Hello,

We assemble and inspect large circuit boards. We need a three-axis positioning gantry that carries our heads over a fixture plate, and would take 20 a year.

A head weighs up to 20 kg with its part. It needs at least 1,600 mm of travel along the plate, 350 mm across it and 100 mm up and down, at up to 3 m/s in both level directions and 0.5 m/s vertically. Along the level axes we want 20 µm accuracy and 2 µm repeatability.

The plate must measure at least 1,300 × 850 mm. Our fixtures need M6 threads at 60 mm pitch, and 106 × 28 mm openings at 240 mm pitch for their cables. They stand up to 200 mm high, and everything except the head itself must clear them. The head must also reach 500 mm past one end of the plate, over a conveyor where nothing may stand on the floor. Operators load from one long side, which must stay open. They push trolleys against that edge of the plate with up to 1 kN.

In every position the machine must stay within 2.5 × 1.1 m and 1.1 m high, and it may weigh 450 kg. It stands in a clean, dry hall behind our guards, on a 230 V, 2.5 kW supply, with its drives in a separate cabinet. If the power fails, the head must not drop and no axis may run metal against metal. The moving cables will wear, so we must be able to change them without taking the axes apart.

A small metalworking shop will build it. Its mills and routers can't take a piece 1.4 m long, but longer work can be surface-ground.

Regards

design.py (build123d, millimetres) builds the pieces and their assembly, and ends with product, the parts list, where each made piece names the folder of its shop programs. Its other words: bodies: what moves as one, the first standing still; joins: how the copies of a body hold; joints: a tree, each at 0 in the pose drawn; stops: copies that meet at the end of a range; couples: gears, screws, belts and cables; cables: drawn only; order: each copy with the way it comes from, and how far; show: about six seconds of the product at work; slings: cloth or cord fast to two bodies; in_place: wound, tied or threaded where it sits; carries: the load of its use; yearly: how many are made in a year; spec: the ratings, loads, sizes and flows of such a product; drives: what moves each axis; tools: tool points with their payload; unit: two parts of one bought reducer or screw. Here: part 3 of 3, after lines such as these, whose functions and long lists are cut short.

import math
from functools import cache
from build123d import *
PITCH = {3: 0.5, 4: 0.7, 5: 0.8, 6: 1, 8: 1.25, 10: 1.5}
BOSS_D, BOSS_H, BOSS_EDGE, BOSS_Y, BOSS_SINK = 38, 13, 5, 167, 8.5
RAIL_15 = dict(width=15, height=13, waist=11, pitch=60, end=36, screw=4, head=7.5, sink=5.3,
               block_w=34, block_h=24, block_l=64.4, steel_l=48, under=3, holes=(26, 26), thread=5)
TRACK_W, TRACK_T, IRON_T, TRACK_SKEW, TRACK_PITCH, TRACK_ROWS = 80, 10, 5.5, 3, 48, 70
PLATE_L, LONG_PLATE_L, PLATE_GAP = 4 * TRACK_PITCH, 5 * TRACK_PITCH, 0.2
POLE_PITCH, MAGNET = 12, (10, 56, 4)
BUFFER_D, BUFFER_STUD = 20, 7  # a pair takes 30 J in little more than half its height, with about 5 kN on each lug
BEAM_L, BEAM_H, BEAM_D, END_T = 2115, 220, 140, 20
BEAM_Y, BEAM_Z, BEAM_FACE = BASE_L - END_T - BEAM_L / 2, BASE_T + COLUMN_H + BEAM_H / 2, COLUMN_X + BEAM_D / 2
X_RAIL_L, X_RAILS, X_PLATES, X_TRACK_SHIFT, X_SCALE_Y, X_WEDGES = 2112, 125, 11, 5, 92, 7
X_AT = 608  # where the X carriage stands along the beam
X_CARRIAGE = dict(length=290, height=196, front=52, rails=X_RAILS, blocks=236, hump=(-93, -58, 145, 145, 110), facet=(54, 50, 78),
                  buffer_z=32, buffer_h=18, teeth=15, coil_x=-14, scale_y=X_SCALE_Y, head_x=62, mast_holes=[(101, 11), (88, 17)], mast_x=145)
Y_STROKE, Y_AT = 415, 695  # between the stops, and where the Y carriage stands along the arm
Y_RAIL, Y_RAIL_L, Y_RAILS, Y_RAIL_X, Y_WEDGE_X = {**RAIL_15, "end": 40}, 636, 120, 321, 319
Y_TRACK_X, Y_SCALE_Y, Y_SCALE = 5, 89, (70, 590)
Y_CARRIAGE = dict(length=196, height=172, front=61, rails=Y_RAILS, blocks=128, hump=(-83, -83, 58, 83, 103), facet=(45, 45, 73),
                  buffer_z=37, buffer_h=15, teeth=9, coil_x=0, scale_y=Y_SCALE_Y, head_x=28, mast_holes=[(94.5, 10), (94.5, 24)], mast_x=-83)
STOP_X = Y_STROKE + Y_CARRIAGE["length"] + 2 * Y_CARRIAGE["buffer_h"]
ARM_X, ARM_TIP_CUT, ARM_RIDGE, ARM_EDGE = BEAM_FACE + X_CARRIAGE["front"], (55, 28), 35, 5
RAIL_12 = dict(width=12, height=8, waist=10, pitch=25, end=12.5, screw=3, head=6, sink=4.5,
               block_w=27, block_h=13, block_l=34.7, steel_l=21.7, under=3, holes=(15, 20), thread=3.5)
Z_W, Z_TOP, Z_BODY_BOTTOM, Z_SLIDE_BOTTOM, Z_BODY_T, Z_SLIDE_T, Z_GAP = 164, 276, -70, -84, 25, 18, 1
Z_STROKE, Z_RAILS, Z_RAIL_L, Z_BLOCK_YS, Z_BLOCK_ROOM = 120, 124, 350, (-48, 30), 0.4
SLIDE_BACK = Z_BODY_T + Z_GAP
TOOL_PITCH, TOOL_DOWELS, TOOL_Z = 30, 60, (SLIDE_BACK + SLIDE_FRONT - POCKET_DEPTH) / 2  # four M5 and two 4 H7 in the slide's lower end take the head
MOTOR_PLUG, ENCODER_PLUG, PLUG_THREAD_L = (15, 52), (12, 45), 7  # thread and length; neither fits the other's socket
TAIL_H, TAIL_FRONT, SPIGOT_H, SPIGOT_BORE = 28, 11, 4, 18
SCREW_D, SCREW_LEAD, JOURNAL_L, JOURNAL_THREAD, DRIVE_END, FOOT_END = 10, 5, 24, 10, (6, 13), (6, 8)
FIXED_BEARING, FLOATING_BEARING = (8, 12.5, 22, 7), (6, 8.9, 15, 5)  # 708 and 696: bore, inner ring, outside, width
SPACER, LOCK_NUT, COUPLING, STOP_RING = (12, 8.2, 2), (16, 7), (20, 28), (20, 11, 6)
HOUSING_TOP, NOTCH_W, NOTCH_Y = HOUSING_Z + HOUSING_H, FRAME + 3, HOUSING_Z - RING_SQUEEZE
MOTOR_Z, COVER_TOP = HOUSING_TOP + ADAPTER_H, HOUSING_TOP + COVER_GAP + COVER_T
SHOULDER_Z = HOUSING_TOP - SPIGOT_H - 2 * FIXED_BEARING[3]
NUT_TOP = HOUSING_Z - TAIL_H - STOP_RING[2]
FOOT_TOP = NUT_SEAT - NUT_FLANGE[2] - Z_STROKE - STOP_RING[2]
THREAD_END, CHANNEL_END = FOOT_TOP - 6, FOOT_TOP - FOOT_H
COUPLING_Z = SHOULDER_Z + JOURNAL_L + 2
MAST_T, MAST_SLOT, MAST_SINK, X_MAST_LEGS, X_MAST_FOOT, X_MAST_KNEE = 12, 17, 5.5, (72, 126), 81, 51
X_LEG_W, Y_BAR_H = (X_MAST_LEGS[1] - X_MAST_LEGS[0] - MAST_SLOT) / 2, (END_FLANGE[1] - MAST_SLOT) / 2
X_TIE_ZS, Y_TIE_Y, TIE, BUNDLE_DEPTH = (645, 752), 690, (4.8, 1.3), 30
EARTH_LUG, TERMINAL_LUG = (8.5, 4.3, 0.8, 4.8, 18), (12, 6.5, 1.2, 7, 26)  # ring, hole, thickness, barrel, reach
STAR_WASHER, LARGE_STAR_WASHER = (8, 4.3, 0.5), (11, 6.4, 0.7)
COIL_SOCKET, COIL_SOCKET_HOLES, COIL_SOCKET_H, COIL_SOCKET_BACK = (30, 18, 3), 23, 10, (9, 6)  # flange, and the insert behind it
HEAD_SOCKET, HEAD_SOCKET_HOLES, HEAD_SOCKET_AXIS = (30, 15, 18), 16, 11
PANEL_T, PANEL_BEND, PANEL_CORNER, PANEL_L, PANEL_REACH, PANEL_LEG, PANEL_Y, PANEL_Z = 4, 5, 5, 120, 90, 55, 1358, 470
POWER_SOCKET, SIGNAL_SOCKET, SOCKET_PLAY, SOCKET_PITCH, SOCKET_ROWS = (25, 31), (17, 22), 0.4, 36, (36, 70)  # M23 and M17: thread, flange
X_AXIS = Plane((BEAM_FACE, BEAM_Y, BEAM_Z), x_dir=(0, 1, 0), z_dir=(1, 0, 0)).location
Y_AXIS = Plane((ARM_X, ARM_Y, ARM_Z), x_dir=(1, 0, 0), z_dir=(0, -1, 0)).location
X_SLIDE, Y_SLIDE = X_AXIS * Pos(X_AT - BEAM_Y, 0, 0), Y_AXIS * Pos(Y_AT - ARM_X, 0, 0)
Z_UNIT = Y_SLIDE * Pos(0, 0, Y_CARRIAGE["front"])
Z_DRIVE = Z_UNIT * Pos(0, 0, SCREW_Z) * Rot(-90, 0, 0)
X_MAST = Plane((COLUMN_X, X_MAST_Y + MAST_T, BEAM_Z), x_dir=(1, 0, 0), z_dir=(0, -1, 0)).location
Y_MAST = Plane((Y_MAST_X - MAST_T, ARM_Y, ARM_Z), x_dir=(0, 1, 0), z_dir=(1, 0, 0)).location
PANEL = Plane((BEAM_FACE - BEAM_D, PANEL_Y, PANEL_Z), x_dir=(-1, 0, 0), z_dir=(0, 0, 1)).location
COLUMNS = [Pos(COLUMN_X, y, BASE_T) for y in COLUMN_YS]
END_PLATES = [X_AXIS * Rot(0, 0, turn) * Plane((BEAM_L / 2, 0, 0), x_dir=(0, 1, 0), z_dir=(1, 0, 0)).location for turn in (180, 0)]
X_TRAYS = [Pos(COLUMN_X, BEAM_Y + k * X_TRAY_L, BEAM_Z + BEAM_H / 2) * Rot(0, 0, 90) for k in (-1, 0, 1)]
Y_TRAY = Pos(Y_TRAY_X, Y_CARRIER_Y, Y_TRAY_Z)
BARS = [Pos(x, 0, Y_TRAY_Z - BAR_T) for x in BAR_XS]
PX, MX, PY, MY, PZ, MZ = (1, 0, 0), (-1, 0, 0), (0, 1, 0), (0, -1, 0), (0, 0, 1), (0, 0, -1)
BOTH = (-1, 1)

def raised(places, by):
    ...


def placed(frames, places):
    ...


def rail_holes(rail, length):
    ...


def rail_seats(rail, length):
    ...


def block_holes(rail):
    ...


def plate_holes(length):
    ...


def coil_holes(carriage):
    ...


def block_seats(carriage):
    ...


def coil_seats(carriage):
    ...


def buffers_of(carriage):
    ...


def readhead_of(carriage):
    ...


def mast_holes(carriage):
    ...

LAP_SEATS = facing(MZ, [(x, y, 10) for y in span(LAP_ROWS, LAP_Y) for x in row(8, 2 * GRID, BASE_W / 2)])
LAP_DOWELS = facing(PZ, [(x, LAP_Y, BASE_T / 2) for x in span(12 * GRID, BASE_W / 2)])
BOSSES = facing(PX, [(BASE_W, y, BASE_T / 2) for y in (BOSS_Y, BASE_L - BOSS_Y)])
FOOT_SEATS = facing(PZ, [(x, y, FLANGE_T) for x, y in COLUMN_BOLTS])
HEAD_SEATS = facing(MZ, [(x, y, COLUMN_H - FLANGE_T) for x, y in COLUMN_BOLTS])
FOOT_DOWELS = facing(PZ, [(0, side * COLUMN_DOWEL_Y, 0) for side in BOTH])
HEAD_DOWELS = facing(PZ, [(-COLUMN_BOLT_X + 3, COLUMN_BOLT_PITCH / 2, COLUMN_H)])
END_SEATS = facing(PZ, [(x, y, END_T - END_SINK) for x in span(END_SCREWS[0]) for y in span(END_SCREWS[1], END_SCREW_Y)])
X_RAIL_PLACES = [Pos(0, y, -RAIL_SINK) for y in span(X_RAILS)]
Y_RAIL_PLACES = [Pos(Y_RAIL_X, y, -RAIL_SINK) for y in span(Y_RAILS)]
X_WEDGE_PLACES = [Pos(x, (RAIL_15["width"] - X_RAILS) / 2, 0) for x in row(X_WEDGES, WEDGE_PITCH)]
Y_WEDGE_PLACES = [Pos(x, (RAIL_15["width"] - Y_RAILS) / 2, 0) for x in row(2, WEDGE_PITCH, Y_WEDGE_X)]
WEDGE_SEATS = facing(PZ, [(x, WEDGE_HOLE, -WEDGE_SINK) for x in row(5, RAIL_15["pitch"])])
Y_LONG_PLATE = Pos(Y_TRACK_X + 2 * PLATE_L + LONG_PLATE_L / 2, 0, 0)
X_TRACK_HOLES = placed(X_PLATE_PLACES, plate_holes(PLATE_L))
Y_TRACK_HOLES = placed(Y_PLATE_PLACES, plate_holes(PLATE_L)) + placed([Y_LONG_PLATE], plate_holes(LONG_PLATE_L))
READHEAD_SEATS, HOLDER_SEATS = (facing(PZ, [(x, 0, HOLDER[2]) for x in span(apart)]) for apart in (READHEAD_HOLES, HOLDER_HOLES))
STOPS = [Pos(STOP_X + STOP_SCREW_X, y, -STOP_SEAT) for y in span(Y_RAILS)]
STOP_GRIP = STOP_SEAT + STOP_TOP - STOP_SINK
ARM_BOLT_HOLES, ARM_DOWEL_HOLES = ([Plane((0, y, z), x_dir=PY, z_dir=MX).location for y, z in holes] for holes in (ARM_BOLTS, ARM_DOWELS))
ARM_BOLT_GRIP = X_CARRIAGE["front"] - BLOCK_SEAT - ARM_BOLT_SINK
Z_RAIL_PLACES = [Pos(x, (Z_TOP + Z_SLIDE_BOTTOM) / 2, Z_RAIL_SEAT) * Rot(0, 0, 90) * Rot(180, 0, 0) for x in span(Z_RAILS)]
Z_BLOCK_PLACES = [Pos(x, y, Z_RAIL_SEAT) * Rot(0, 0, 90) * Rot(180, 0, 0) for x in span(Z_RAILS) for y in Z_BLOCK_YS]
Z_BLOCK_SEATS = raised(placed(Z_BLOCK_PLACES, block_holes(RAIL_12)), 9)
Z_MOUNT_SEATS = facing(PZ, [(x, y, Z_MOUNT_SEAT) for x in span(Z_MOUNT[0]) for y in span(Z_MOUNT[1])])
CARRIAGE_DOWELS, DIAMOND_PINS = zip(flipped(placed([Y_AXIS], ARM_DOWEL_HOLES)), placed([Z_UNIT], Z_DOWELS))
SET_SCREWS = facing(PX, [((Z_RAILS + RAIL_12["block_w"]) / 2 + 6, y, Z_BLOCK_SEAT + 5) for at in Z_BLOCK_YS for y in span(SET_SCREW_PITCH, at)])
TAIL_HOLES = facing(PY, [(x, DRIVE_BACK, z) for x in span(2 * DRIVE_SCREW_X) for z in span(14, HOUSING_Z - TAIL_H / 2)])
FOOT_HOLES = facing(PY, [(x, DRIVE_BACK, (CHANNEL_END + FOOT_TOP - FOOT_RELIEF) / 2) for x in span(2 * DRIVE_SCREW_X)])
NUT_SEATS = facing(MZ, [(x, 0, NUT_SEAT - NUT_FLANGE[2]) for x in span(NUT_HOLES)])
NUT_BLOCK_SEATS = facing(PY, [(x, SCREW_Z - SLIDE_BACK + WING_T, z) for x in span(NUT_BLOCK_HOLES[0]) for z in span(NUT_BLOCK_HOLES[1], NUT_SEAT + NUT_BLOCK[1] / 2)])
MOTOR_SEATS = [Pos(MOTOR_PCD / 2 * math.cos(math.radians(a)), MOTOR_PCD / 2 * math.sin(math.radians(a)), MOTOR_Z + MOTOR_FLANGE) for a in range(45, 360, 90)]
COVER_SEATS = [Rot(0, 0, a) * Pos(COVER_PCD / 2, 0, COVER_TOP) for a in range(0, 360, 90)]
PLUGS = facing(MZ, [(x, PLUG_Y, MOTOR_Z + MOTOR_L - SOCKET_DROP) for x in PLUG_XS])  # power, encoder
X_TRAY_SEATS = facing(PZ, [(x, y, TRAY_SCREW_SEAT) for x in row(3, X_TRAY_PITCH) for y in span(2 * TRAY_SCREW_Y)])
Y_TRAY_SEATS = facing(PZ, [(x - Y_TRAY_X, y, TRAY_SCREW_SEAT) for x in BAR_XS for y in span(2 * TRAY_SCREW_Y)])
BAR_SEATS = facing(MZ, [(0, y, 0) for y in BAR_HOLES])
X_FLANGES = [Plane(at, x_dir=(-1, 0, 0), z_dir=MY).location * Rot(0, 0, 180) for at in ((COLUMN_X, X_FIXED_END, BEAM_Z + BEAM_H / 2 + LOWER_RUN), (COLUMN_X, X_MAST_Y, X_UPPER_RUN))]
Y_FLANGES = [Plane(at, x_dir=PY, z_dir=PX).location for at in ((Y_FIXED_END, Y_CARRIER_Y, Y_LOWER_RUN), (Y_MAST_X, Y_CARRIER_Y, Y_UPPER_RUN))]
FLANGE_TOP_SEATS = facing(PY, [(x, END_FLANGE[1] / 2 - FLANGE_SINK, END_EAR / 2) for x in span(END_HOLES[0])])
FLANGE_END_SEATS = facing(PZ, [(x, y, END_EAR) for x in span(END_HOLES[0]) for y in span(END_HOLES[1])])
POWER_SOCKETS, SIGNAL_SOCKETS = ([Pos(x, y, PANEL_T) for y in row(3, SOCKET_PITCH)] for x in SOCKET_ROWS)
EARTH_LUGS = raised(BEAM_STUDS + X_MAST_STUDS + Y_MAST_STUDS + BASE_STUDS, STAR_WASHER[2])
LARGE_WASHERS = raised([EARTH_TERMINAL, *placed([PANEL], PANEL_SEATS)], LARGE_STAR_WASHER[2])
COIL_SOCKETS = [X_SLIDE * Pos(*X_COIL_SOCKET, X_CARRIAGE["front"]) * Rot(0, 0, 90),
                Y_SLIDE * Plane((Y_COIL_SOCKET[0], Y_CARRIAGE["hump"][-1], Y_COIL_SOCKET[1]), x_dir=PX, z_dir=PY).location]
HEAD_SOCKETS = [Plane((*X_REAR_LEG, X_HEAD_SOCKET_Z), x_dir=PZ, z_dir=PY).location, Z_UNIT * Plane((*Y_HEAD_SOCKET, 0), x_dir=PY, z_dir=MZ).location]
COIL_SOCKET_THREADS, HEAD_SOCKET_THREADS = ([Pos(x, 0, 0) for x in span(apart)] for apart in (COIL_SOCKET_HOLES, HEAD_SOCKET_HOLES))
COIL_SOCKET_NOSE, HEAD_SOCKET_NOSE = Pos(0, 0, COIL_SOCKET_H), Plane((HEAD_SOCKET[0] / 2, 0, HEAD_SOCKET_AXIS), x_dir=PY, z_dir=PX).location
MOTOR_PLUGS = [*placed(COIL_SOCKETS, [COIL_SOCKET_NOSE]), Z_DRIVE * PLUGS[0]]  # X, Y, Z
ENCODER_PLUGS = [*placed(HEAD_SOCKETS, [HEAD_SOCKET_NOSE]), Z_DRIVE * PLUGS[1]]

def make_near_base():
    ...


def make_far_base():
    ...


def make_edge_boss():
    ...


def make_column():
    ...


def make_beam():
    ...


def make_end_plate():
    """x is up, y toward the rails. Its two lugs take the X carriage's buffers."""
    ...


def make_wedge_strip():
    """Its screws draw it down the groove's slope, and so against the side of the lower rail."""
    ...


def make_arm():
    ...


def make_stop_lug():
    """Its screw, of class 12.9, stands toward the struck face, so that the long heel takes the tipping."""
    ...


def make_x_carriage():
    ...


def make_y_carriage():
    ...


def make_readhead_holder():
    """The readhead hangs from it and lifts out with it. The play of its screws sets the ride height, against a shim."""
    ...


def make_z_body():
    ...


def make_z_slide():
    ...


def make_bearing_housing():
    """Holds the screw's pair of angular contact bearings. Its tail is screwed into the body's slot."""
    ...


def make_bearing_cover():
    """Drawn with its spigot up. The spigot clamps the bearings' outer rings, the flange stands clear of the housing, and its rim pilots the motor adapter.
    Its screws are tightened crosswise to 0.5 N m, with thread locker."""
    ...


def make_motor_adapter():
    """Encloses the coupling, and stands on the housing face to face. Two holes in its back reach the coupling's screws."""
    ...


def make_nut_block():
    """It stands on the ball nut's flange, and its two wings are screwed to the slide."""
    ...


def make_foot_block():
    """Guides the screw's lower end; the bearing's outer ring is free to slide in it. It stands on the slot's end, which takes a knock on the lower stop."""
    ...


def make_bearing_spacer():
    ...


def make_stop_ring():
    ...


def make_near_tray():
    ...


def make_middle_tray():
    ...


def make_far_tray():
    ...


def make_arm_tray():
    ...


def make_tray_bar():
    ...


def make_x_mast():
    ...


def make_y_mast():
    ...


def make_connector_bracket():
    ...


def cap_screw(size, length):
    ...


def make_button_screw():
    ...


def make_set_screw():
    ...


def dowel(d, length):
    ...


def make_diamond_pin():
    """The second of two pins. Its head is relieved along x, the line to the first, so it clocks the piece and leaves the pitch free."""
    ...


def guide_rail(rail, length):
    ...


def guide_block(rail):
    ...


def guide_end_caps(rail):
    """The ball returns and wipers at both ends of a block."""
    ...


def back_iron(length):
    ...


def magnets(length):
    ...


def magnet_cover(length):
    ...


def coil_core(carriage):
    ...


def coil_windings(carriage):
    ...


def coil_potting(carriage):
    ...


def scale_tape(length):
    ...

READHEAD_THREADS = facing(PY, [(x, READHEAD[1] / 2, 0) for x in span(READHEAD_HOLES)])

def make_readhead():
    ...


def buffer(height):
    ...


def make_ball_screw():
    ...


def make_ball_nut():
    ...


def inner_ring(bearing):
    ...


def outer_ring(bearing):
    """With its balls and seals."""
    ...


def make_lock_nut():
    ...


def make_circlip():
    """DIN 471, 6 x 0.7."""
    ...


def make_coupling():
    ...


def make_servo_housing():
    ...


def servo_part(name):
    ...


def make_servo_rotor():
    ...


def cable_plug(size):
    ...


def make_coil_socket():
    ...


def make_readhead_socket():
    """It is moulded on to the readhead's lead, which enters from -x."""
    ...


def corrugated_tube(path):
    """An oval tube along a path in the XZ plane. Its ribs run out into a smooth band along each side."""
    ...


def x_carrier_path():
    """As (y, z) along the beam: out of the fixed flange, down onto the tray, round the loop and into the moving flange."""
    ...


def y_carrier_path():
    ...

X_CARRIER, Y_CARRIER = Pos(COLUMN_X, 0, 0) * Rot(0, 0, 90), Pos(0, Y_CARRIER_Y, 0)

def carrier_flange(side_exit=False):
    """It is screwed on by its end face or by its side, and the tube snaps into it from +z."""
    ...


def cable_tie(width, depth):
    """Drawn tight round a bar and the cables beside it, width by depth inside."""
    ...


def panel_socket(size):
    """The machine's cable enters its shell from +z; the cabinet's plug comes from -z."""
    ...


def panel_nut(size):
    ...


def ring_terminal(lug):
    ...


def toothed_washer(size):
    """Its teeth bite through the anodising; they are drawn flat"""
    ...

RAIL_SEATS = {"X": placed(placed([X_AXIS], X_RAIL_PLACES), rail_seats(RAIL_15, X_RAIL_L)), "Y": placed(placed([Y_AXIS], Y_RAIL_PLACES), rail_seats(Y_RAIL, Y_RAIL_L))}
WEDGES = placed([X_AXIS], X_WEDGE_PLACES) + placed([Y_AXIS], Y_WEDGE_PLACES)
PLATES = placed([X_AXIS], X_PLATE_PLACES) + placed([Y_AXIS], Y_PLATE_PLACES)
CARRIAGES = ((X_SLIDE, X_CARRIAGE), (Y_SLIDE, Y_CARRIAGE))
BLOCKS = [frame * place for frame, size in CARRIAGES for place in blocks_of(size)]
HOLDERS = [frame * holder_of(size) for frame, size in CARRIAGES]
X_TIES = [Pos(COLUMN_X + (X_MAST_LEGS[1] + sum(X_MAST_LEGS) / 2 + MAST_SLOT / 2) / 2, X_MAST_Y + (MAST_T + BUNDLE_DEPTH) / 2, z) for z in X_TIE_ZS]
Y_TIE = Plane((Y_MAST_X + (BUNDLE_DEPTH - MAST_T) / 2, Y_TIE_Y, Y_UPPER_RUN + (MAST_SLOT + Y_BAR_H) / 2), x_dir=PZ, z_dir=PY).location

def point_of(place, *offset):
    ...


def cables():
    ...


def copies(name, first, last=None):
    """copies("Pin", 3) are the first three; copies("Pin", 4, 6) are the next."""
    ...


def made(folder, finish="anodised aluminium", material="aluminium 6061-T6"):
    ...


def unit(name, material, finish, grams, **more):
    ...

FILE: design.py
def threads(places, d, depth, pitch=None, male=False):
    return [{"male": male, "d": d, "pitch": pitch or PITCH[d], "from": list(place.position), "to": list(point_of(place, 0, 0, -depth))} for place in places]


def put(what, way, travel, **more):
    return {"put": what, "from": list(way), "travel": travel, **more}


def plug_thread(place, size, male):
    return threads(raised([place], PLUG_THREAD_L) if male else [place], size[0], PLUG_THREAD_L + 1.5 * (not male), 1, male)


def column_screws(before, lift):
    """They are brought in from the side, between a column's two flanges."""
    return [{"put": copies("Column screw", before + 3 * k + 1, before + 3 * k + 3), "path": [[0, 0, lift], [40 * side, 0, 0]]} for k, side in enumerate(2 * BOTH)]


def fit_readhead(k):
    return [{"group": f"readhead {k}", "steps": [{"put": [f"Readhead-{k}"]}, put([f"Readhead holder-{k}"], PZ, 10), put(copies("Readhead screw", 4 * k - 3, 4 * k - 2), PZ, 15)]},
            put([f"@readhead {k}"], PZ, 35), put(copies("Readhead screw", 4 * k - 1, 4 * k), PZ, 20)]


def magnet_plates(first, last):
    return [copy for name in ("Back iron", "Magnets", "Magnet cover") for copy in copies(name, first, last)]


def earth_joints(first, last):
    return [copy for name in EARTH_JOINT for copy in copies(name, first, last)]


def coil_unit(axis):
    return [f"{axis} motor {part}-1" for part in ("core", "windings", "potting")]


def blocks(first, last):
    return copies("Guide block", first, last) + copies("Block end caps", first, last)


X_TRAVEL = [BEAM_Y + end * (BEAM_L / 2 - X_CARRIAGE["length"] / 2 - X_CARRIAGE["buffer_h"]) - X_AT for end in BOTH]
Y_TRAVEL = [ARM_X + Y_CARRIAGE["length"] / 2 + Y_CARRIAGE["buffer_h"] - Y_AT, ARM_X + STOP_X - Y_CARRIAGE["length"] / 2 - Y_CARRIAGE["buffer_h"] - Y_AT]
SCREW_AT = list(point_of(Z_DRIVE, 0, 0, SHOULDER_Z))
X_SCREWS, Y_SCREWS = (dict(rail=len(RAIL_SEATS[axis]), wedge=5 * len(wedges), track=len(track))
                      for axis, wedges, track in (("X", X_WEDGE_PLACES, X_TRACK_HOLES), ("Y", Y_WEDGE_PLACES, Y_TRACK_HOLES)))
X_RAIL_SCREWS, X_WEDGE_SCREWS, X_TRACK_SCREWS = (copies(f"{kind.title()} screw", X_SCREWS[kind]) for kind in X_SCREWS)
Y_RAIL_SCREWS, Y_WEDGE_SCREWS, Y_TRACK_SCREWS = (copies(f"{kind.title()} screw", X_SCREWS[kind] + 1, X_SCREWS[kind] + Y_SCREWS[kind]) for kind in X_SCREWS)
Z_RAIL_SCREWS, Z_BLOCKS = copies("Z rail screw", 2 * len(rail_holes(RAIL_12, Z_RAIL_L))), copies("Z block", 4) + copies("Z block end caps", 4)
Z_MOTOR = ["Z motor-1", "Z motor stator-1", *copies("Z motor bearing", 2), "Z motor brake-1", "Z motor encoder-1"]
EARTH_JOINT = ("Toothed washer", "Earth lug", "Earth screw")
LONG_PLATE = ["Long back iron-1", "Long magnets-1", "Long magnet cover-1"]
# Each carriage is run on over a bare stretch, so that all four blocks carry before the coil unit meets a magnet; the last plates follow
FIRST_X_PLATES, SCREWS_A_PLATE = 8, len(plate_holes(PLATE_L))
Y_CARRIAGE_SET = ["Y carriage-1", *blocks(5, 8), *copies("Block screw", 17, 32), *coil_unit("Y"), *copies("Coil screw", 11, 16), *copies("Y buffer", 4),
                  "Carriage dowel-2", "Diamond pin-2", "Coil socket-2", *copies("Coil socket screw", 3, 4)]
Y_PUSHED_IN = {copy: [-PLATE_L, 0, 0] for copy in Y_CARRIAGE_SET}
BRIGHT = {"finish": "zinc plated steel"}
GUIDE_15, GUIDE_12 = "profile rail and carriage 15, slim, 24 high, preloaded, 14.2 kN", "profile rail and carriage miniature 12, standard, self-lubricating, 350 long, 2.84 kN"
TRACK, LONG_TRACK = (f"linear motor magnet plate {TRACK_W} x {length}, NdFeB, pole pitch {POLE_PITCH}, skewed" for length in (PLATE_L, LONG_PLATE_L))
X_COIL = "iron-core linear motor coil unit, 320 N continuous, 600 N peak, 320 V bus, 4.5 A, 9 A peak, with PTC sensor"
Y_COIL = "iron-core linear motor coil unit, 200 N continuous, 400 N peak, 320 V bus, 2.8 A, 6 A peak, with PTC sensor"
SERVO = "AC servo motor 40 mm flange, 320 V bus, 100 W, 0.32 N m, 0.95 N m peak, 6000 rpm, with 24 V spring brake of 0.6 N m and multi-turn absolute encoder"
BALL_SCREW, ANGULAR = f"ball screw and nut {SCREW_D} x {SCREW_LEAD}, ground, ends machined, 2.9 kN", "angular contact ball bearing 708, 8 x 22 x 7, sealed, matched pair"

if __name__ == "__main__":
    boss, column, end_plate, wedge, lug, bar = make_edge_boss(), make_column(), make_end_plate(), make_wedge_strip(), make_stop_lug(), make_tray_bar()
    x_rail, y_rail, z_rail = guide_rail(RAIL_15, X_RAIL_L), guide_rail(Y_RAIL, Y_RAIL_L), guide_rail(RAIL_12, Z_RAIL_L)
    block, caps, z_block, z_caps = guide_block(RAIL_15), guide_end_caps(RAIL_15), guide_block(RAIL_12), guide_end_caps(RAIL_12)
    iron, cover, readhead, set_screw, stop_ring = back_iron(PLATE_L), magnet_cover(PLATE_L), make_readhead(), make_set_screw(), make_stop_ring()
    x_buffer, y_buffer, flange, diamond_pin = buffer(X_CARRIAGE["buffer_h"]), buffer(Y_CARRIAGE["buffer_h"]), carrier_flange(), make_diamond_pin()
    motor_plug, encoder_plug, coil_socket, head_socket = cable_plug(MOTOR_PLUG), cable_plug(ENCODER_PLUG), make_coil_socket(), make_readhead_socket()
    earth_lug, star_washer, large_washer, holder = ring_terminal(EARTH_LUG), toothed_washer(STAR_WASHER), toothed_washer(LARGE_STAR_WASHER), make_readhead_holder()
    inner, outer, x_tie = inner_ring(FIXED_BEARING), outer_ring(FIXED_BEARING), cable_tie(X_LEG_W, MAST_T + BUNDLE_DEPTH)
    power, power_nut, signal, signal_nut = panel_socket(POWER_SOCKET), panel_nut(POWER_SOCKET), panel_socket(SIGNAL_SOCKET), panel_nut(SIGNAL_SOCKET)
    bearings = [Z_DRIVE * Pos(0, 0, SHOULDER_Z + k * FIXED_BEARING[3]) for k in range(2)]
    foot_bearing = Z_DRIVE * Pos(0, 0, THREAD_END - FLOATING_BEARING[3])
    assembly = Compound(children=[
        make_near_base(),  # Near base-1
        *[p * dowel(8, 20) for p in raised(LAP_DOWELS + placed(COLUMNS, FOOT_DOWELS) + placed(COLUMNS, HEAD_DOWELS), -12)],  # Frame dowel
        *[p * cap_screw(8, 30) for p in LAP_SEATS],  # Lap screw

        *[p * boss for p in BOSSES],  # Edge boss
        *[p * cap_screw(8, 20) for p in raised(BOSSES, BOSS_H - BOSS_SINK)],  # Boss screw
        *[p * column for p in COLUMNS],  # Column
        *[p * cap_screw(8, 30) for p in placed(COLUMNS, FOOT_SEATS) + placed(COLUMNS, HEAD_SEATS)],  # Column screw
        X_AXIS * make_beam(),  # Beam-1
        *[p * end_plate for p in END_PLATES],  # End plate
        *[p * cap_screw(6, 30) for p in placed(END_PLATES, END_SEATS)],  # End plate screw
        *[p * x_rail for p in placed([X_AXIS], X_RAIL_PLACES)],  # X rail
        *[p * y_rail for p in placed([Y_AXIS], Y_RAIL_PLACES)],  # Y rail
        *[p * cap_screw(4, 16) for p in RAIL_SEATS["X"] + RAIL_SEATS["Y"]],  # Rail screw
        *[p * wedge for p in WEDGES],  # Wedge strip
        *[p * cap_screw(3, 10) for p in placed(WEDGES, WEDGE_SEATS)],  # Wedge screw
        *[p * iron for p in PLATES],  # Back iron
        *[p * magnets(PLATE_L) for p in PLATES],  # Magnets
        *[p * cover for p in PLATES],  # Magnet cover
        Y_AXIS * Y_LONG_PLATE * back_iron(LONG_PLATE_L),  # Long back iron-1
        Y_AXIS * Y_LONG_PLATE * magnets(LONG_PLATE_L),  # Long magnets-1
        Y_AXIS * Y_LONG_PLATE * magnet_cover(LONG_PLATE_L),  # Long magnet cover-1
        *[p * make_button_screw() for p in raised(placed([X_AXIS], X_TRACK_HOLES) + placed([Y_AXIS], Y_TRACK_HOLES), IRON_T)],  # Track screw
        X_AXIS * Pos(0, X_SCALE_Y, 0) * scale_tape(X_RAIL_L - 12),  # X scale-1
        Y_AXIS * Pos(sum(Y_SCALE) / 2, Y_SCALE_Y, 0) * scale_tape(Y_SCALE[1] - Y_SCALE[0]),  # Y scale-1
        X_SLIDE * make_x_carriage(),  # X carriage-1
        Y_SLIDE * make_y_carriage(),  # Y carriage-1
        *[p * block for p in BLOCKS],  # Guide block
        *[p * caps for p in BLOCKS],  # Block end caps
        *[frame * p * cap_screw(4, 20) for frame, size in CARRIAGES for p in block_seats(size)],  # Block screw
        X_SLIDE * coil_core(X_CARRIAGE),  # X motor core-1
        X_SLIDE * coil_windings(X_CARRIAGE),  # X motor windings-1
        X_SLIDE * coil_potting(X_CARRIAGE),  # X motor potting-1
        Y_SLIDE * coil_core(Y_CARRIAGE),  # Y motor core-1
        Y_SLIDE * coil_windings(Y_CARRIAGE),  # Y motor windings-1
        Y_SLIDE * coil_potting(Y_CARRIAGE),  # Y motor potting-1
        *[frame * p * cap_screw(5, 16) for frame, size in CARRIAGES for p in coil_seats(size)],  # Coil screw
        *[frame * readhead_of(size) * readhead for frame, size in CARRIAGES],  # Readhead
        *[p * holder for p in HOLDERS],  # Readhead holder
        *[p * cap_screw(3, 10) for p in placed(HOLDERS, READHEAD_SEATS + HOLDER_SEATS)],  # Readhead screw
        *[X_SLIDE * p * x_buffer for p in buffers_of(X_CARRIAGE)],  # X buffer
        *[Y_SLIDE * p * y_buffer for p in buffers_of(Y_CARRIAGE)],  # Y buffer
        Y_AXIS * make_arm(),  # Arm-1
        *[p * dowel(6, 16) for p in raised(CARRIAGE_DOWELS, -8)],  # Carriage dowel
        *[p * diamond_pin for p in raised(DIAMOND_PINS, -8)],  # Diamond pin
        *[Y_AXIS * p * cap_screw(10, 40) for p in raised(ARM_BOLT_HOLES, ARM_BOLT_GRIP)],  # Arm screw
        *[Y_AXIS * p * lug for p in STOPS],  # Stop lug
        *[Y_AXIS * p * cap_screw(8, 60) for p in raised(STOPS, STOP_GRIP)],  # Stop lug screw
        Z_UNIT * make_z_body(),  # Z body-1
        Z_UNIT * make_z_slide(),  # Z slide-1
        *[Z_UNIT * p * cap_screw(5, 25) for p in Z_MOUNT_SEATS],  # Z body screw
        *[Z_UNIT * p * z_rail for p in Z_RAIL_PLACES],  # Z rail
        *[Z_UNIT * p * cap_screw(3, 8) for p in placed(Z_RAIL_PLACES, rail_seats(RAIL_12, Z_RAIL_L))],  # Z rail screw
        *[Z_UNIT * p * z_block for p in Z_BLOCK_PLACES],  # Z block
        *[Z_UNIT * p * z_caps for p in Z_BLOCK_PLACES],  # Z block end caps
        *[Z_UNIT * p * cap_screw(3, 12) for p in Z_BLOCK_SEATS],  # Z block screw
        *[Z_UNIT * p * set_screw for p in SET_SCREWS],  # Set screw
        Z_DRIVE * make_bearing_housing(),  # Bearing housing-1
        Z_DRIVE * make_foot_block(),  # Foot block-1
        *[Z_DRIVE * p * cap_screw(4, 12) for p in raised(TAIL_HOLES + FOOT_HOLES, 3)],  # Housing screw
        Z_DRIVE * make_ball_screw(),  # Ball screw-1
        Z_DRIVE * make_ball_nut(),  # Ball nut-1
        Z_DRIVE * make_nut_block(),  # Nut block-1
        *[Z_DRIVE * p * cap_screw(4, 16) for p in NUT_SEATS + NUT_BLOCK_SEATS],  # Nut screw
        *[Z_DRIVE * Pos(0, 0, z) * stop_ring for z in (NUT_TOP, FOOT_TOP)],  # Stop ring
        *[p * inner for p in bearings],  # Fixed bearing inner ring
        *[p * outer for p in bearings],  # Fixed bearing outer ring
        foot_bearing * inner_ring(FLOATING_BEARING),  # Floating bearing inner ring-1
        foot_bearing * outer_ring(FLOATING_BEARING),  # Floating bearing outer ring-1
        foot_bearing * Pos(0, 0, -0.75) * make_circlip(),  # Circlip-1
        Z_DRIVE * Pos(0, 0, HOUSING_TOP - SPIGOT_H) * make_bearing_spacer(),  # Bearing spacer-1
        Z_DRIVE * Pos(0, 0, HOUSING_TOP - SPIGOT_H + SPACER[2]) * make_lock_nut(),  # Lock nut-1
        Z_DRIVE * Pos(0, 0, COVER_TOP) * Rot(180, 0, 0) * make_bearing_cover(),  # Bearing cover-1
        *[Z_DRIVE * p * cap_screw(3, 8) for p in COVER_SEATS],  # Cover screw
        Z_DRIVE * Pos(0, 0, COUPLING_Z) * make_coupling(),  # Coupling-1
        Z_DRIVE * make_motor_adapter(),  # Motor adapter-1
        Z_DRIVE * make_servo_housing(),  # Z motor-1
        Z_DRIVE * make_servo_rotor(),  # Z motor rotor-1
        Z_DRIVE * servo_part("stator"),  # Z motor stator-1
        *[Z_DRIVE * servo_part(name) for name in ("front bearing", "rear bearing")],  # Z motor bearing
        Z_DRIVE * servo_part("brake"),  # Z motor brake-1
        Z_DRIVE * servo_part("encoder"),  # Z motor encoder-1
        *[Z_DRIVE * p * cap_screw(4, 60) for p in MOTOR_SEATS],  # Motor screw
        *[p * coil_socket for p in COIL_SOCKETS],  # Coil socket
        *[p * cap_screw(3, 8) for p in raised(placed(COIL_SOCKETS, COIL_SOCKET_THREADS), COIL_SOCKET[2])],  # Coil socket screw
        *[p * head_socket for p in HEAD_SOCKETS],  # Readhead socket
        *[p * cap_screw(3, 25) for p in raised(placed(HEAD_SOCKETS, HEAD_SOCKET_THREADS), HEAD_SOCKET[2])],  # Readhead socket screw
        *[p * motor_plug for p in MOTOR_PLUGS],  # Motor plug
        *[p * encoder_plug for p in ENCODER_PLUGS],  # Encoder plug
        X_TRAYS[0] * make_near_tray(),  # Near tray-1
        X_TRAYS[1] * make_middle_tray(),  # Middle tray-1
        X_TRAYS[2] * make_far_tray(),  # Far tray-1
        Y_TRAY * make_arm_tray(),  # Arm tray-1
        *[p * bar for p in BARS],  # Tray bar
        *[p * cap_screw(5, 16) for p in placed(X_TRAYS, X_TRAY_SEATS) + placed([Y_TRAY], Y_TRAY_SEATS) + placed(BARS, BAR_SEATS)],  # Tray screw
        X_MAST * make_x_mast(),  # X mast-1
        Y_MAST * make_y_mast(),  # Y mast-1
        *[frame * p * cap_screw(5, 16) for frame, size in CARRIAGES for p in raised(mast_holes(size), MAST_T - MAST_SINK)],  # Mast screw
        *[p * flange for p in X_FLANGES + Y_FLANGES[:1]],  # Carrier flange
        Y_FLANGES[1] * carrier_flange(side_exit=True),  # Side exit flange-1
        *[p * cap_screw(4, 45) for p in placed([X_FLANGES[0], Y_FLANGES[0]], FLANGE_TOP_SEATS)],  # Fixed flange screw
        *[p * cap_screw(4, 25) for p in placed([X_FLANGES[1], Y_FLANGES[1]], FLANGE_END_SEATS)],  # Moving flange screw
        X_CARRIER * corrugated_tube(x_carrier_path()),  # X cable carrier-1
        Y_CARRIER * corrugated_tube(y_carrier_path()),  # Y cable carrier-1
        *[p * x_tie for p in X_TIES],  # Cable tie
        Y_TIE * cable_tie(Y_BAR_H, MAST_T + BUNDLE_DEPTH),  # Short cable tie-1
        make_far_base(),  # Far base-1
        PANEL * make_connector_bracket(),  # Connector bracket-1
        *[p * cap_screw(6, 16) for p in LARGE_WASHERS[1:]],  # Bracket screw
        *[PANEL * p * power for p in POWER_SOCKETS],  # Power socket
        *[PANEL * p * power_nut for p in raised(POWER_SOCKETS, -PANEL_T)],  # Power socket nut
        *[PANEL * p * signal for p in SIGNAL_SOCKETS],  # Feedback socket
        *[PANEL * p * signal_nut for p in raised(SIGNAL_SOCKETS, -PANEL_T)],  # Feedback socket nut
        *[p * star_washer for p in EARTH_LUGS],  # Toothed washer
        *[p * earth_lug for p in EARTH_LUGS],  # Earth lug
        *[p * cap_screw(4, 8) for p in raised(EARTH_LUGS, EARTH_LUG[2])],  # Earth screw
        *[p * large_washer for p in LARGE_WASHERS],  # Large toothed washer
        LARGE_WASHERS[0] * ring_terminal(TERMINAL_LUG),  # Earth terminal-1
        LARGE_WASHERS[0] * Pos(0, 0, TERMINAL_LUG[2]) * cap_screw(6, 12),  # Earth terminal screw-1
    ])

product = {
    "name": "Three-axis cantilever linear motor gantry",
    "yearly": 20,
    "pieces": {
        "Near base": made("near_base", "milled aluminium"),
        "Edge boss": made("edge_boss", "stainless steel", "stainless steel 303"),
        "Column": made("column", "light grey paint"),
        "Beam": made("beam", material="aluminium 6063-T6"), "End plate": made("end_plate"), "Wedge strip": made("wedge_strip", material="aluminium 6063-T6"),
        "X carriage": made("x_carriage"), "Arm": made("arm"), "Stop lug": made("stop_lug"), "Y carriage": made("y_carriage"),
        "Z body": made("z_body"), "Z slide": made("z_slide"), "Bearing housing": made("bearing_housing"), "Motor adapter": made("motor_adapter"),
        "Nut block": made("nut_block"), "Foot block": made("foot_block"),
        "Bearing cover": made("bearing_cover", "stainless steel", "stainless steel 303"),
        "Bearing spacer": made("bearing_spacer", "stainless steel", "stainless steel 303"), "Stop ring": made("stop_ring", "black rubber", "rubber NBR"),
        **{f"{name} tray": made(f"{name.lower()}_tray", material="aluminium 6063-T6") for name in ("Near", "Middle", "Far", "Arm")},
        "Tray bar": made("tray_bar", material="aluminium 5052-H32"), "Readhead holder": made("readhead_holder", material="aluminium 5052-H32"),
        "X mast": made("x_mast"), "Y mast": made("y_mast"),
        "Connector bracket": made("connector_bracket", material="aluminium 5052-H32"), "Far base": made("far_base", "milled aluminium"),
        "X rail": unit(GUIDE_15, "bearing steel", "ground steel", 2750), "Y rail": unit(GUIDE_15, "bearing steel", "ground steel", 830),
        "Guide block": unit(GUIDE_15, "bearing steel", "ground steel", 180, threads=threads(block_holes(RAIL_15), 4, RAIL_15["thread"])),
        "Block end caps": unit(GUIDE_15, "acetal (POM)", "black plastic", 12),
        "Z rail": unit(GUIDE_12, "bearing steel", "ground steel", 228),
        "Z block": unit(GUIDE_12, "bearing steel", "ground steel", 31, threads=threads(block_holes(RAIL_12), 3, RAIL_12["thread"])),
        "Z block end caps": unit(GUIDE_12, "acetal (POM)", "black plastic", 3),
        "Back iron": unit(TRACK, "mild steel S235", "nickel", 650), "Magnets": unit(TRACK, "NdFeB", "nickel", 270), "Magnet cover": unit(TRACK, "epoxy", "black plastic", 40),
        "Long back iron": unit(LONG_TRACK, "mild steel S235", "nickel", 815), "Long magnets": unit(LONG_TRACK, "NdFeB", "nickel", 335),
        "Long magnet cover": unit(LONG_TRACK, "epoxy", "black plastic", 50),
        "X motor core": unit(X_COIL, "electrical steel M400-50A", "grey steel", 2020, threads=threads(coil_holes(X_CARRIAGE), 5, 12)),
        "X motor windings": unit(X_COIL, "copper", "copper", 620), "X motor potting": unit(X_COIL, "epoxy", "black plastic", 250),
        "Y motor core": unit(Y_COIL, "electrical steel M400-50A", "grey steel", 1210, threads=threads(coil_holes(Y_CARRIAGE), 5, 12)),
        "Y motor windings": unit(Y_COIL, "copper", "copper", 370), "Y motor potting": unit(Y_COIL, "epoxy", "black plastic", 155),
        "X scale": unit("absolute optical scale tape 8 mm, self-adhesive, 2100 long", "stainless steel 304", "stainless steel", 27),
        "Y scale": unit("absolute optical scale tape 8 mm, self-adhesive, 520 long", "stainless steel 304", "stainless steel", 7),
        "Readhead": unit("absolute optical linear encoder readhead, 5 V 250 mA, BiSS C", "aluminium 6061-T6", "dark grey paint", 18, threads=threads(READHEAD_THREADS, 3, 6)),
        "X buffer": unit("polyurethane stop buffer 20 x 18, stud M5", "TPU", "black rubber", 9, threads=threads([Pos()], 5, BUFFER_STUD, male=True)),
        "Y buffer": unit("polyurethane stop buffer 20 x 15, stud M5", "TPU", "black rubber", 8, threads=threads([Pos()], 5, BUFFER_STUD, male=True)),
        "Ball screw": unit(BALL_SCREW, "bearing steel", "bright steel", 130, threads=threads([Pos(0, 0, SHOULDER_Z + JOURNAL_L)], FIXED_BEARING[0], JOURNAL_THREAD, 1, male=True)),
        "Ball nut": unit(BALL_SCREW, "bearing steel", "grey steel", 85),
        "Fixed bearing inner ring": unit(ANGULAR, "bearing steel", "ground steel", 4), "Fixed bearing outer ring": unit(ANGULAR, "bearing steel", "ground steel", 8),
        "Floating bearing inner ring": {"bought": "BEARING 696"}, "Floating bearing outer ring": {"bought": "BEARING 696"},
        "Circlip": unit("shaft circlip DIN 471 6 x 0.7, groove 5.7 x 0.8", "spring steel", "blackened spring steel", 0.143, flexible=True),
        "Lock nut": unit("precision lock nut M8 x 1, with locking screw", "steel C45", "blackened steel", 8, threads=threads([Pos(0, 0, LOCK_NUT[1])], FIXED_BEARING[0], LOCK_NUT[1], 1)),
        "Coupling": unit("bellows coupling 20 x 28, clamp hubs 6 and 8, 2 N m", "aluminium 6061-T6", "aluminium", 16),
        "Z motor": unit(SERVO, "aluminium A380", "dark grey paint", 240, threads=plug_thread(PLUGS[0], MOTOR_PLUG, True) + plug_thread(PLUGS[1], ENCODER_PLUG, True)),
        "Z motor rotor": unit(SERVO, "steel C45", "bright steel", 120), "Z motor stator": unit(SERVO, "electrical steel M270-35A", "copper", 210),
        "Z motor bearing": unit(SERVO, "bearing steel", "ground steel", 7), "Z motor brake": unit(SERVO, "mild steel S235", "blackened steel", 110),
        "Z motor encoder": unit(SERVO, "PBT-GF30", "black plastic", 20),
        "Motor plug": unit("motor power plug, keyed, M15 x 1 ring nut, 3 + PE + 2 poles, 630 V 14 A", "PA6", "black plastic", 24, threads=plug_thread(Rot(180, 0, 0), MOTOR_PLUG, False)),
        "Encoder plug": unit("feedback plug, keyed, M12 x 1 ring nut, 12 poles, 30 V 1.5 A", "PA6", "black plastic", 15, threads=plug_thread(Rot(180, 0, 0), ENCODER_PLUG, False)),
        "Coil socket": unit("motor power flange socket, keyed, M15 x 1, 3 + PE + 2 poles, 630 V 14 A", "zinc", "nickel", 22, threads=plug_thread(COIL_SOCKET_NOSE, MOTOR_PLUG, True)),
        "Readhead socket": unit("feedback cable socket with fixing holes, keyed, M12 x 1, 12 poles, 30 V 1.5 A", "PA6", "black plastic", 14,
                                threads=plug_thread(HEAD_SOCKET_NOSE, ENCODER_PLUG, True)),
        "Carrier flange": unit("end bracket for an enclosed cable carrier 80 x 40", "PA6", "white plastic", 110),
        "Side exit flange": unit("end bracket for an enclosed cable carrier 80 x 40, with side exit", "PA6", "white plastic", 100),
        "X cable carrier": unit("enclosed corrugated cable carrier 80 x 40, R100, zips open, 2150 long", "TPE", "white plastic", 1290),
        "Y cable carrier": unit("enclosed corrugated cable carrier 80 x 40, R100, zips open, 770 long", "TPE", "white plastic", 460),
        "Cable tie": unit("black nylon cable tie 4.8 x 160, drawn round a flat bar", "PA6", "black plastic", 1.45), "Short cable tie": unit("black nylon cable tie 4.8 x 160, drawn round a flat bar", "PA6", "black plastic", 1.45),
        "Power socket": unit("M23 motor power panel socket with cable gland, keyed, 8 poles, 630 V 28 A", "zinc", "nickel", 95, threads=threads([Pos()], POWER_SOCKET[0], 12, 1.5, male=True)),
        "Power socket nut": unit("panel nut M25 x 1.5", "brass C360", "nickel", 9, threads=threads([Pos()], POWER_SOCKET[0], 4, 1.5)),
        "Feedback socket": unit("M17 feedback panel socket with cable gland, keyed, 12 poles, 63 V 3.6 A", "zinc", "nickel", 45, threads=threads([Pos()], SIGNAL_SOCKET[0], 12, 1, male=True)),
        "Feedback socket nut": unit("panel nut M17 x 1", "brass C360", "nickel", 6, threads=threads([Pos()], SIGNAL_SOCKET[0], 4, 1)),
        "Toothed washer": unit("toothed lock washer DIN 6797 A 4.3, for M4", "spring steel", "zinc plated steel", 0.12),
        "Earth lug": unit("crimp ring terminal M4, bare, 4-6 mm2", "copper", "tin", 1.5),
        "Large toothed washer": unit("toothed lock washer DIN 6797 A 6.4, for M6", "spring steel", "zinc plated steel", 0.3),
        "Earth terminal": unit("crimp ring terminal M6, bare, 10 mm2", "copper", "tin", 4.5),
        "Diamond pin": unit("diamond locating pin, hardened, shank 6 m6, 16 long", "bearing steel", "ground steel", 2.8),
        "Frame dowel": {"bought": "ISO2338 8x20"}, "Carriage dowel": {"bought": "ISO2338 6x16"},
        "Track screw": {"bought": "ISO7380 M5x16", **BRIGHT}, "Set screw": {"bought": "ISO4026 M3x6"},
        **{f"{name} screw": {"bought": f"ISO4762 {size}", **BRIGHT} for name, size in (
            ("Boss", "M8x20"), ("Column", "M8x30"), ("End plate", "M6x30"), ("Wedge", "M3x10"), ("Moving flange", "M4x25"),
            ("Bracket", "M6x16"), ("Earth", "M4x8"), ("Earth terminal", "M6x12"))},
        **{f"{name} screw": {"bought": f"ISO4762 {size}"} for name, size in (
            ("Lap", "M8x30"), ("Rail", "M4x16"), ("Block", "M4x20"), ("Coil", "M5x16"), ("Readhead", "M3x10"), ("Arm", "M10x40"), ("Stop lug", "M8x60"),
            ("Z body", "M5x25"), ("Z rail", "M3x8"), ("Z block", "M3x12"), ("Housing", "M4x12"), ("Cover", "M3x8"), ("Nut", "M4x16"), ("Motor", "M4x60"),
            ("Tray", "M5x16"), ("Mast", "M5x16"), ("Fixed flange", "M4x45"), ("Coil socket", "M3x8"), ("Readhead socket", "M3x25"))},
    },
    "bodies": {
        "frame": ["Near base-1", "Far base-1", "Beam-1"],
        "X carriage": ["X carriage-1", *blocks(1, 4), *copies("Block screw", 16), *coil_unit("X"), *copies("Coil screw", 10), "Readhead-1", "Readhead holder-1", *copies("Readhead screw", 4),
                       *copies("X buffer", 4), "Arm-1", "Carriage dowel-1", "Diamond pin-1", *copies("Arm screw", 4), *copies("Y rail", 2), *Y_RAIL_SCREWS,
                       *copies("Wedge strip", 8, 9), *Y_WEDGE_SCREWS, *magnet_plates(12, 13), *LONG_PLATE, *Y_TRACK_SCREWS, "Y scale-1", *copies("Stop lug", 2),
                       *copies("Stop lug screw", 2), "Arm tray-1", *copies("Tray bar", 2), *copies("Tray screw", 19, 26), "X mast-1", *copies("Mast screw", 2),
                       *copies("Carrier flange", 2, 3), *copies("Fixed flange screw", 3, 4), *copies("Moving flange screw", 4), "Y cable carrier-1",
                       *copies("Cable tie", 2), *earth_joints(3, 4), "Coil socket-1", *copies("Coil socket screw", 2), "Motor plug-1",
                       "Readhead socket-1", *copies("Readhead socket screw", 2), "Encoder plug-1"],
        "Y carriage": [*Y_CARRIAGE_SET, "Readhead-2", "Readhead holder-2", *copies("Readhead screw", 5, 8), "Readhead socket-2", *copies("Readhead socket screw", 3, 4),
                       "Z body-1", *copies("Z body screw", 4), *Z_BLOCKS, *copies("Z block screw", 16), *copies("Set screw", 4), "Bearing housing-1", "Foot block-1",
                       *copies("Housing screw", 6), *copies("Stop ring", 2), *copies("Fixed bearing outer ring", 2), "Floating bearing outer ring-1",
                       "Bearing cover-1", *copies("Cover screw", 4), "Motor adapter-1", *Z_MOTOR, *copies("Motor screw", 4),
                       *copies("Motor plug", 2, 3), *copies("Encoder plug", 2, 3), "Y mast-1", *copies("Mast screw", 3, 4), "Side exit flange-1",
                       *copies("Moving flange screw", 5, 8), "Short cable tie-1", *earth_joints(5, 5)],
        "Z slide": ["Z slide-1", *copies("Z rail", 2), *Z_RAIL_SCREWS, "Nut block-1", "Ball nut-1", *copies("Nut screw", 6)],
        "Z screw": ["Ball screw-1", *copies("Fixed bearing inner ring", 2), "Floating bearing inner ring-1", "Circlip-1", "Bearing spacer-1", "Lock nut-1", "Coupling-1", "Z motor rotor-1"],
    },
    # The screws on the moving links go in with medium thread locker; the earth screws have toothed washers instead.
    "joins": [
        *[[pin, piece, "press"] for pin, piece in zip(copies("Frame dowel", 8), ["Near base-1"] * 4 + ["Far base-1"] * 2 + copies("Column", 2))],
        *[[pin, piece, "press"] for name in ("Carriage dowel", "Diamond pin") for pin, piece in zip(copies(name, 2), ["X carriage-1", "Y carriage-1"])],
        # The magnet plates come bonded from their maker
        *[[bonded, plate[0], "glue"] for plate in [*(magnet_plates(k, k) for k in range(1, len(PLATES) + 1)), LONG_PLATE] for bonded in plate[1:]],
        ["X scale-1", "Beam-1", "glue"], ["Y scale-1", "Arm-1", "glue"], ["Stop ring-1", "Bearing housing-1", "glue"], ["Stop ring-2", "Foot block-1", "glue"],
        ["Coupling-1", "Ball screw-1", "clamp"], ["Coupling-1", "Z motor rotor-1", "clamp"], ["Floating bearing inner ring-1", "Ball screw-1", "press"],
        ["Cable tie-1", "X mast-1", "tie"], ["Cable tie-2", "X mast-1", "tie"], ["Short cable tie-1", "Y mast-1", "tie"],
    ],
    "joints": [
        {"name": "X", "type": "slide", "on": "frame", "moves": "X carriage", "at": list(X_SLIDE.position), "axis": list(PY), "range": X_TRAVEL},
        {"name": "Y", "type": "slide", "on": "X carriage", "moves": "Y carriage", "at": list(Y_SLIDE.position), "axis": list(PX), "range": Y_TRAVEL},
        {"name": "Z", "type": "slide", "on": "Y carriage", "moves": "Z slide", "at": list(point_of(Z_UNIT, 0, 0, SLIDE_BACK)), "axis": list(PZ), "range": [-Z_STROKE, 0]},
        {"name": "Z screw", "type": "hinge", "on": "Y carriage", "moves": "Z screw", "at": SCREW_AT, "axis": list(PZ)},
    ],
    "stops": [
        {"joint": "X", "at": X_TRAVEL[0], "between": ["X buffer-1", "End plate-1"]}, {"joint": "X", "at": X_TRAVEL[1], "between": ["X buffer-3", "End plate-2"]},
        {"joint": "Y", "at": Y_TRAVEL[0], "between": ["Y buffer-1", "X carriage-1"]}, {"joint": "Y", "at": Y_TRAVEL[1], "between": ["Y buffer-3", "Stop lug-1"]},
        {"joint": "Z", "at": 0, "between": ["Ball nut-1", "Stop ring-1"]}, {"joint": "Z", "at": -Z_STROKE, "between": ["Ball nut-1", "Stop ring-2"]},
    ],
    "couples": [{"follows": "Z screw", "drive": "Z", "ratio": -360 / SCREW_LEAD, "between": ["Ball screw-1", "Ball nut-1"], "unit": True}],
    "drives": [
        {"joint": "X", "by": ["Magnets-7", "X motor windings-1"], "rated": 320, "peak": 600, "speed": 3000},
        {"joint": "Y", "by": ["Long magnets-1", "Y motor windings-1"], "rated": 200, "peak": 400, "speed": 3000},
        {"joint": "Z", "by": ["Z motor stator-1", "Z motor rotor-1"], "rated": 360, "peak": 1070, "speed": 500, "brake": True},
    ],
    "tools": [{"on": "Z slide-1", "at": list(point_of(Z_UNIT, 0, Z_SLIDE_BOTTOM, TOOL_Z)), "payload_kg": 20}],
    "slings": [["X cable carrier-1", "frame", "X carriage"], ["Y cable carrier-1", "X carriage", "Y carriage"]],

    # Electrics. The controller stands in a cabinet of its own, and the cables end at the six sockets and the earth terminal behind the beam.
    #   230 V mains, through a 16 A breaker, a type B residual current device and a filter, is rectified to a 320 V DC bus, 8 A, 20 A peak.
    #   It feeds three servo drives, which limit current and watch the windings' heat:
    #     X drive 6 A, 12 A peak -> Power socket-1 -> orange 4G0.75 + 2 x 0.34 -> Motor plug-1, Coil socket-1 -> X coil unit (4.5 A, 9 A peak) and its PTC
    #     Y drive 3 A, 9 A peak -> Power socket-2 -> orange 4G0.75 + 2 x 0.34 -> Motor plug-2, Coil socket-2 -> Y coil unit (2.8 A, 6 A peak) and its PTC
    #     Z drive 1.5 A, 4.5 A peak -> Power socket-3 -> orange 4G0.75 + 2 x 0.34 -> Motor plug-3, Z motor (1.1 A, 3.3 A peak)
    #   24 V 5 A supply, fused and buffered for 2 s: the drives' logic, two braking relays (0.1 A each), and the Z brake (0.3 A) on the pair in the Z power cable
    #   5 V 0.5 A from each drive's encoder input -> Feedback socket-1, -2, -3 -> green -> Encoder plug-1, -2, -3 -> Readhead-1, Readhead-2, Z encoder
    #   Each plug passes through the carriers' flanges and the mast's window, so the six cables are drawn in ready-made from the fixed end
    #   Earth: a fixed 10 mm2 conductor from the cabinet to Earth terminal-1 on the beam, beside each power cable's own core. From studs of their own on the beam
    #   4 mm2 leads go to the base, and to the X mast and the Y mast. Toothed washers bond the connector bracket; carriages, arm, trays and Z unit
    #   are bonded through their screwed seats and threads, which are masked from the anodising
    #   The sockets' glands and the ties on both masts take the pull off the cables
    #   The axes are open, so the machine runs behind the user's guard. The cabinet's two-channel stop button and guard switch
    #   brake the axes, drop the Z brake, and then cut all three drives by their safe torque off inputs
    #   On a loss of mains the drives brake the same way, on the energy that the motors give back. On a drive or encoder fault, or with no power at all,
    #   the normally closed braking relays short the X and Y coil units, which then brake with about their continuous force
    #   Soft limits lie 7.5 inside the buffers. Toward each end the drives watch the speed and trip if it is more than a shorted coil unit
    #   can bring down to the buffers' 30 J (with the rated load 1 m/s on X, 1.35 m/s on Y)
    #   The controller holds the three drives' draw from the bus to 2.3 kW together, so that with the 24 V supply the machine stays within 2.5 kW
    "cables": cables(),
    "order": [
        {"group": "base", "steps": [{"put": ["Near base-1"]}, put(copies("Frame dowel", 2), PZ, 15), put(["Far base-1"], PZ, 55), put(copies("Lap screw", len(LAP_SEATS)), MZ, 45)]},
        {"put": ["@base"]}, put(copies("Edge boss", 2), PX, 10), put(copies("Boss screw", 2), PX, 32), put(copies("Frame dowel", 3, 6), PZ, 15),
        put(copies("Column", 2), PZ, 15), *column_screws(0, 35), put(copies("Frame dowel", 7, 8), PZ, 15), put(["Beam-1"], PZ, 15), *column_screws(12, -35),
        put(copies("X rail", 2), PX, 10), put(X_RAIL_SCREWS, PX, 25), put(copies("Wedge strip", 7), PX, 20), put(X_WEDGE_SCREWS, PX, 30),
        *[put(magnet_plates(k, k), PX, 20) for k in range(1, FIRST_X_PLATES + 1)], put(X_TRACK_SCREWS[:FIRST_X_PLATES * SCREWS_A_PLATE], PX, 25), put(["X scale-1"], PX, 20),
        {"group": "arm", "steps": [
            {"put": ["Arm-1"]}, put(copies("Y rail", 2), MY, 10), put(Y_RAIL_SCREWS, MY, 25), put(copies("Wedge strip", 8, 9), MY, 20), put(Y_WEDGE_SCREWS, MY, 30),
            *[put(magnet_plates(k, k), MY, 20) for k in (12, 13)], put(Y_TRACK_SCREWS[:2 * SCREWS_A_PLATE], MY, 25), put(["Y scale-1"], MY, 20)]},
        {"group": "X carriage", "steps": [
            {"put": ["X carriage-1"]}, put(coil_unit("X"), MX, 45), put(copies("Coil screw", 10), PX, 25), put(blocks(1, 4), MX, 25), put(copies("Block screw", 16), PX, 40),
            put(copies("X buffer", 2), MY, 10), put(copies("X buffer", 3, 4), PY, 10), put(["Coil socket-1"], PX, 10), put(copies("Coil socket screw", 2), PX, 20),
            put(["Carriage dowel-1", "Diamond pin-1"], PX, 10), put(["@arm"], PX, 25), put(copies("Arm screw", 4), MX, 75)]},
        put(["@X carriage"], PY, 1050),
        *[put(magnet_plates(k, k), PX, 20) for k in range(FIRST_X_PLATES + 1, X_PLATES + 1)], put(X_TRACK_SCREWS[FIRST_X_PLATES * SCREWS_A_PLATE:], PX, 25),
        put(["End plate-1"], MY, 10), put(copies("End plate screw", 4), MY, 40), put(["End plate-2"], PY, 10), put(copies("End plate screw", 5, 8), PY, 40),
        {"group": "Y carriage", "steps": [
            {"put": ["Y carriage-1"]}, put(coil_unit("Y"), PY, 45), put(copies("Coil screw", 11, 16), MY, 35), put(blocks(5, 8), PY, 25), put(copies("Block screw", 17, 32), MY, 50),
            put(copies("Y buffer", 2), MX, 10), put(copies("Y buffer", 3, 4), PX, 10), put(["Coil socket-2"], PZ, 10), put(copies("Coil socket screw", 3, 4), PZ, 20),
            put(["Carriage dowel-2", "Diamond pin-2"], MY, 10)]},
        put(["@Y carriage"], PX, 380), put(copies("Stop lug", 2), MY, 25), put(copies("Stop lug screw", 2), MY, 75),
        put(LONG_PLATE, MY, 60, aside=Y_PUSHED_IN), put(Y_TRACK_SCREWS[2 * SCREWS_A_PLATE:], MY, 25, aside=Y_PUSHED_IN),
        {"group": "Z screw", "steps": [
            {"put": ["Ball screw-1", "Ball nut-1"]}, put(["Nut block-1"], PZ, 120), put(copies("Nut screw", 2), MZ, 20), put(["Stop ring-1"], PZ, 100), put(["Bearing housing-1"], PZ, 95),
            *[put([f"Fixed bearing inner ring-{k}", f"Fixed bearing outer ring-{k}"], PZ, 40) for k in (1, 2)], put(["Bearing spacer-1"], PZ, 30), put(["Lock nut-1"], PZ, 30),
            put(["Bearing cover-1"], PZ, 30), put(copies("Cover screw", 4), PZ, 25),
            put(["Stop ring-2"], MZ, 25), put(["Foot block-1"], MZ, 20), put(["Floating bearing inner ring-1", "Floating bearing outer ring-1"], MZ, 15), put(["Circlip-1"], MZ, 10)]},
        {"group": "Z slide", "steps": [{"put": ["Z slide-1"]}, put(copies("Z rail", 2), PY, 10), put(Z_RAIL_SCREWS, PY, 15),
                                       *[put([f"Z block-{k}", f"Z block end caps-{k}"], MZ, 140) for k in (2, 1, 4, 3)]]},
        {"group": "Z unit", "steps": [
            {"put": ["Z body-1"]}, put(["@Z screw"], MY, 50), put(copies("Housing screw", 6), PY, 20), put(["@Z slide"], MY, 40), put(copies("Z block screw", 16), PY, 20),
            put(copies("Set screw", 4), PX, 10), put(copies("Nut screw", 3, 6), PY, 40), put(["Motor adapter-1"], PZ, 30), put(["Coupling-1"], PZ, 45),
            put([*Z_MOTOR, "Z motor rotor-1"], PZ, 30),
            *[{"put": [screw], "path": [[0, 0, 61], [2 * seat.position.X, 2 * seat.position.Y, 0]]} for screw, seat in zip(copies("Motor screw", 4), MOTOR_SEATS)],
            put(["Readhead socket-2"], PY, 10), put(copies("Readhead socket screw", 3, 4), PY, 30)]},
        put(["@Z unit"], MY, 15), put(copies("Z body screw", 4), MY, 60),
        *fit_readhead(1), *fit_readhead(2),
        put(["Near tray-1", "Middle tray-1", "Far tray-1"], PZ, 10), put(copies("Tray screw", 18), PZ, 40),
        put(copies("Tray bar", 2), MZ, 10), put(copies("Tray screw", 23, 26), MZ, 20), put(["Arm tray-1"], PZ, 10), put(copies("Tray screw", 19, 22), PZ, 40),
        put(["X mast-1"], PY, 20), put(copies("Mast screw", 2), PY, 25), put(["Y mast-1"], MX, 20), put(copies("Mast screw", 3, 4), MX, 25),
        put(["Readhead socket-1"], PY, 10), put(copies("Readhead socket screw", 2), PY, 30),
        put(["Carrier flange-1", "Carrier flange-3"], PZ, 20), put(copies("Fixed flange screw", 4), PZ, 55),
        put(["Carrier flange-2"], MY, 10), put(copies("Moving flange screw", 4), MY, 30), put(["Side exit flange-1"], PX, 10), put(copies("Moving flange screw", 5, 8), PX, 30),
        {"put": ["X cable carrier-1", "Y cable carrier-1"], "in_place": "threaded"},  # bent into their trays and snapped into the flanges
        put(["Connector bracket-1"], MX, 10), put(copies("Large toothed washer", 3), MX, 10), put(copies("Bracket screw", 2), MX, 20),
        put(["Earth terminal-1"], MX, 10), put(["Earth terminal screw-1"], MX, 15), put(copies("Power socket", 3) + copies("Feedback socket", 3), PZ, 30),
        put(copies("Power socket nut", 3) + copies("Feedback socket nut", 3), MZ, 25),
        *[put(copies(name, first, last), way, 15) for first, last, way in ((1, 2, MX), (3, 4, PY), (5, 5, PX), (6, 6, PZ)) for name in EARTH_JOINT],
        put(["Motor plug-1"], PX, 10), put(["Motor plug-2"], PZ, 200), {"put": ["Encoder plug-1"], "path": [[0, 0, 10], [0, 40, 0]]},
        {"put": ["Encoder plug-2"], "path": [[0, 0, 10], [0, 40, 0]]}, put(["Motor plug-3", "Encoder plug-3"], MZ, 10),
        {"put": [*copies("Cable tie", 2), "Short cable tie-1"], "in_place": "tied"},
    ],
    "show": [
        {"move": {"X": -480, "Y": -200}, "seconds": 1.2}, {"move": {"Z": -110}, "seconds": 0.5}, {"move": {"Z": 0}, "seconds": 0.5},
        {"move": {"X": 450, "Y": 85}, "seconds": 1.6}, {"move": {"Z": -110}, "seconds": 0.5}, {"move": {"Z": 0}, "seconds": 0.5},
        {"move": {"X": 0, "Y": 0}, "seconds": 1},
    ],
    "carries": [{"on": ["Z slide-1"], "newtons": 200}],
    "spec": {"grams": 375000, "volts": 230, "watts": 2500},
}
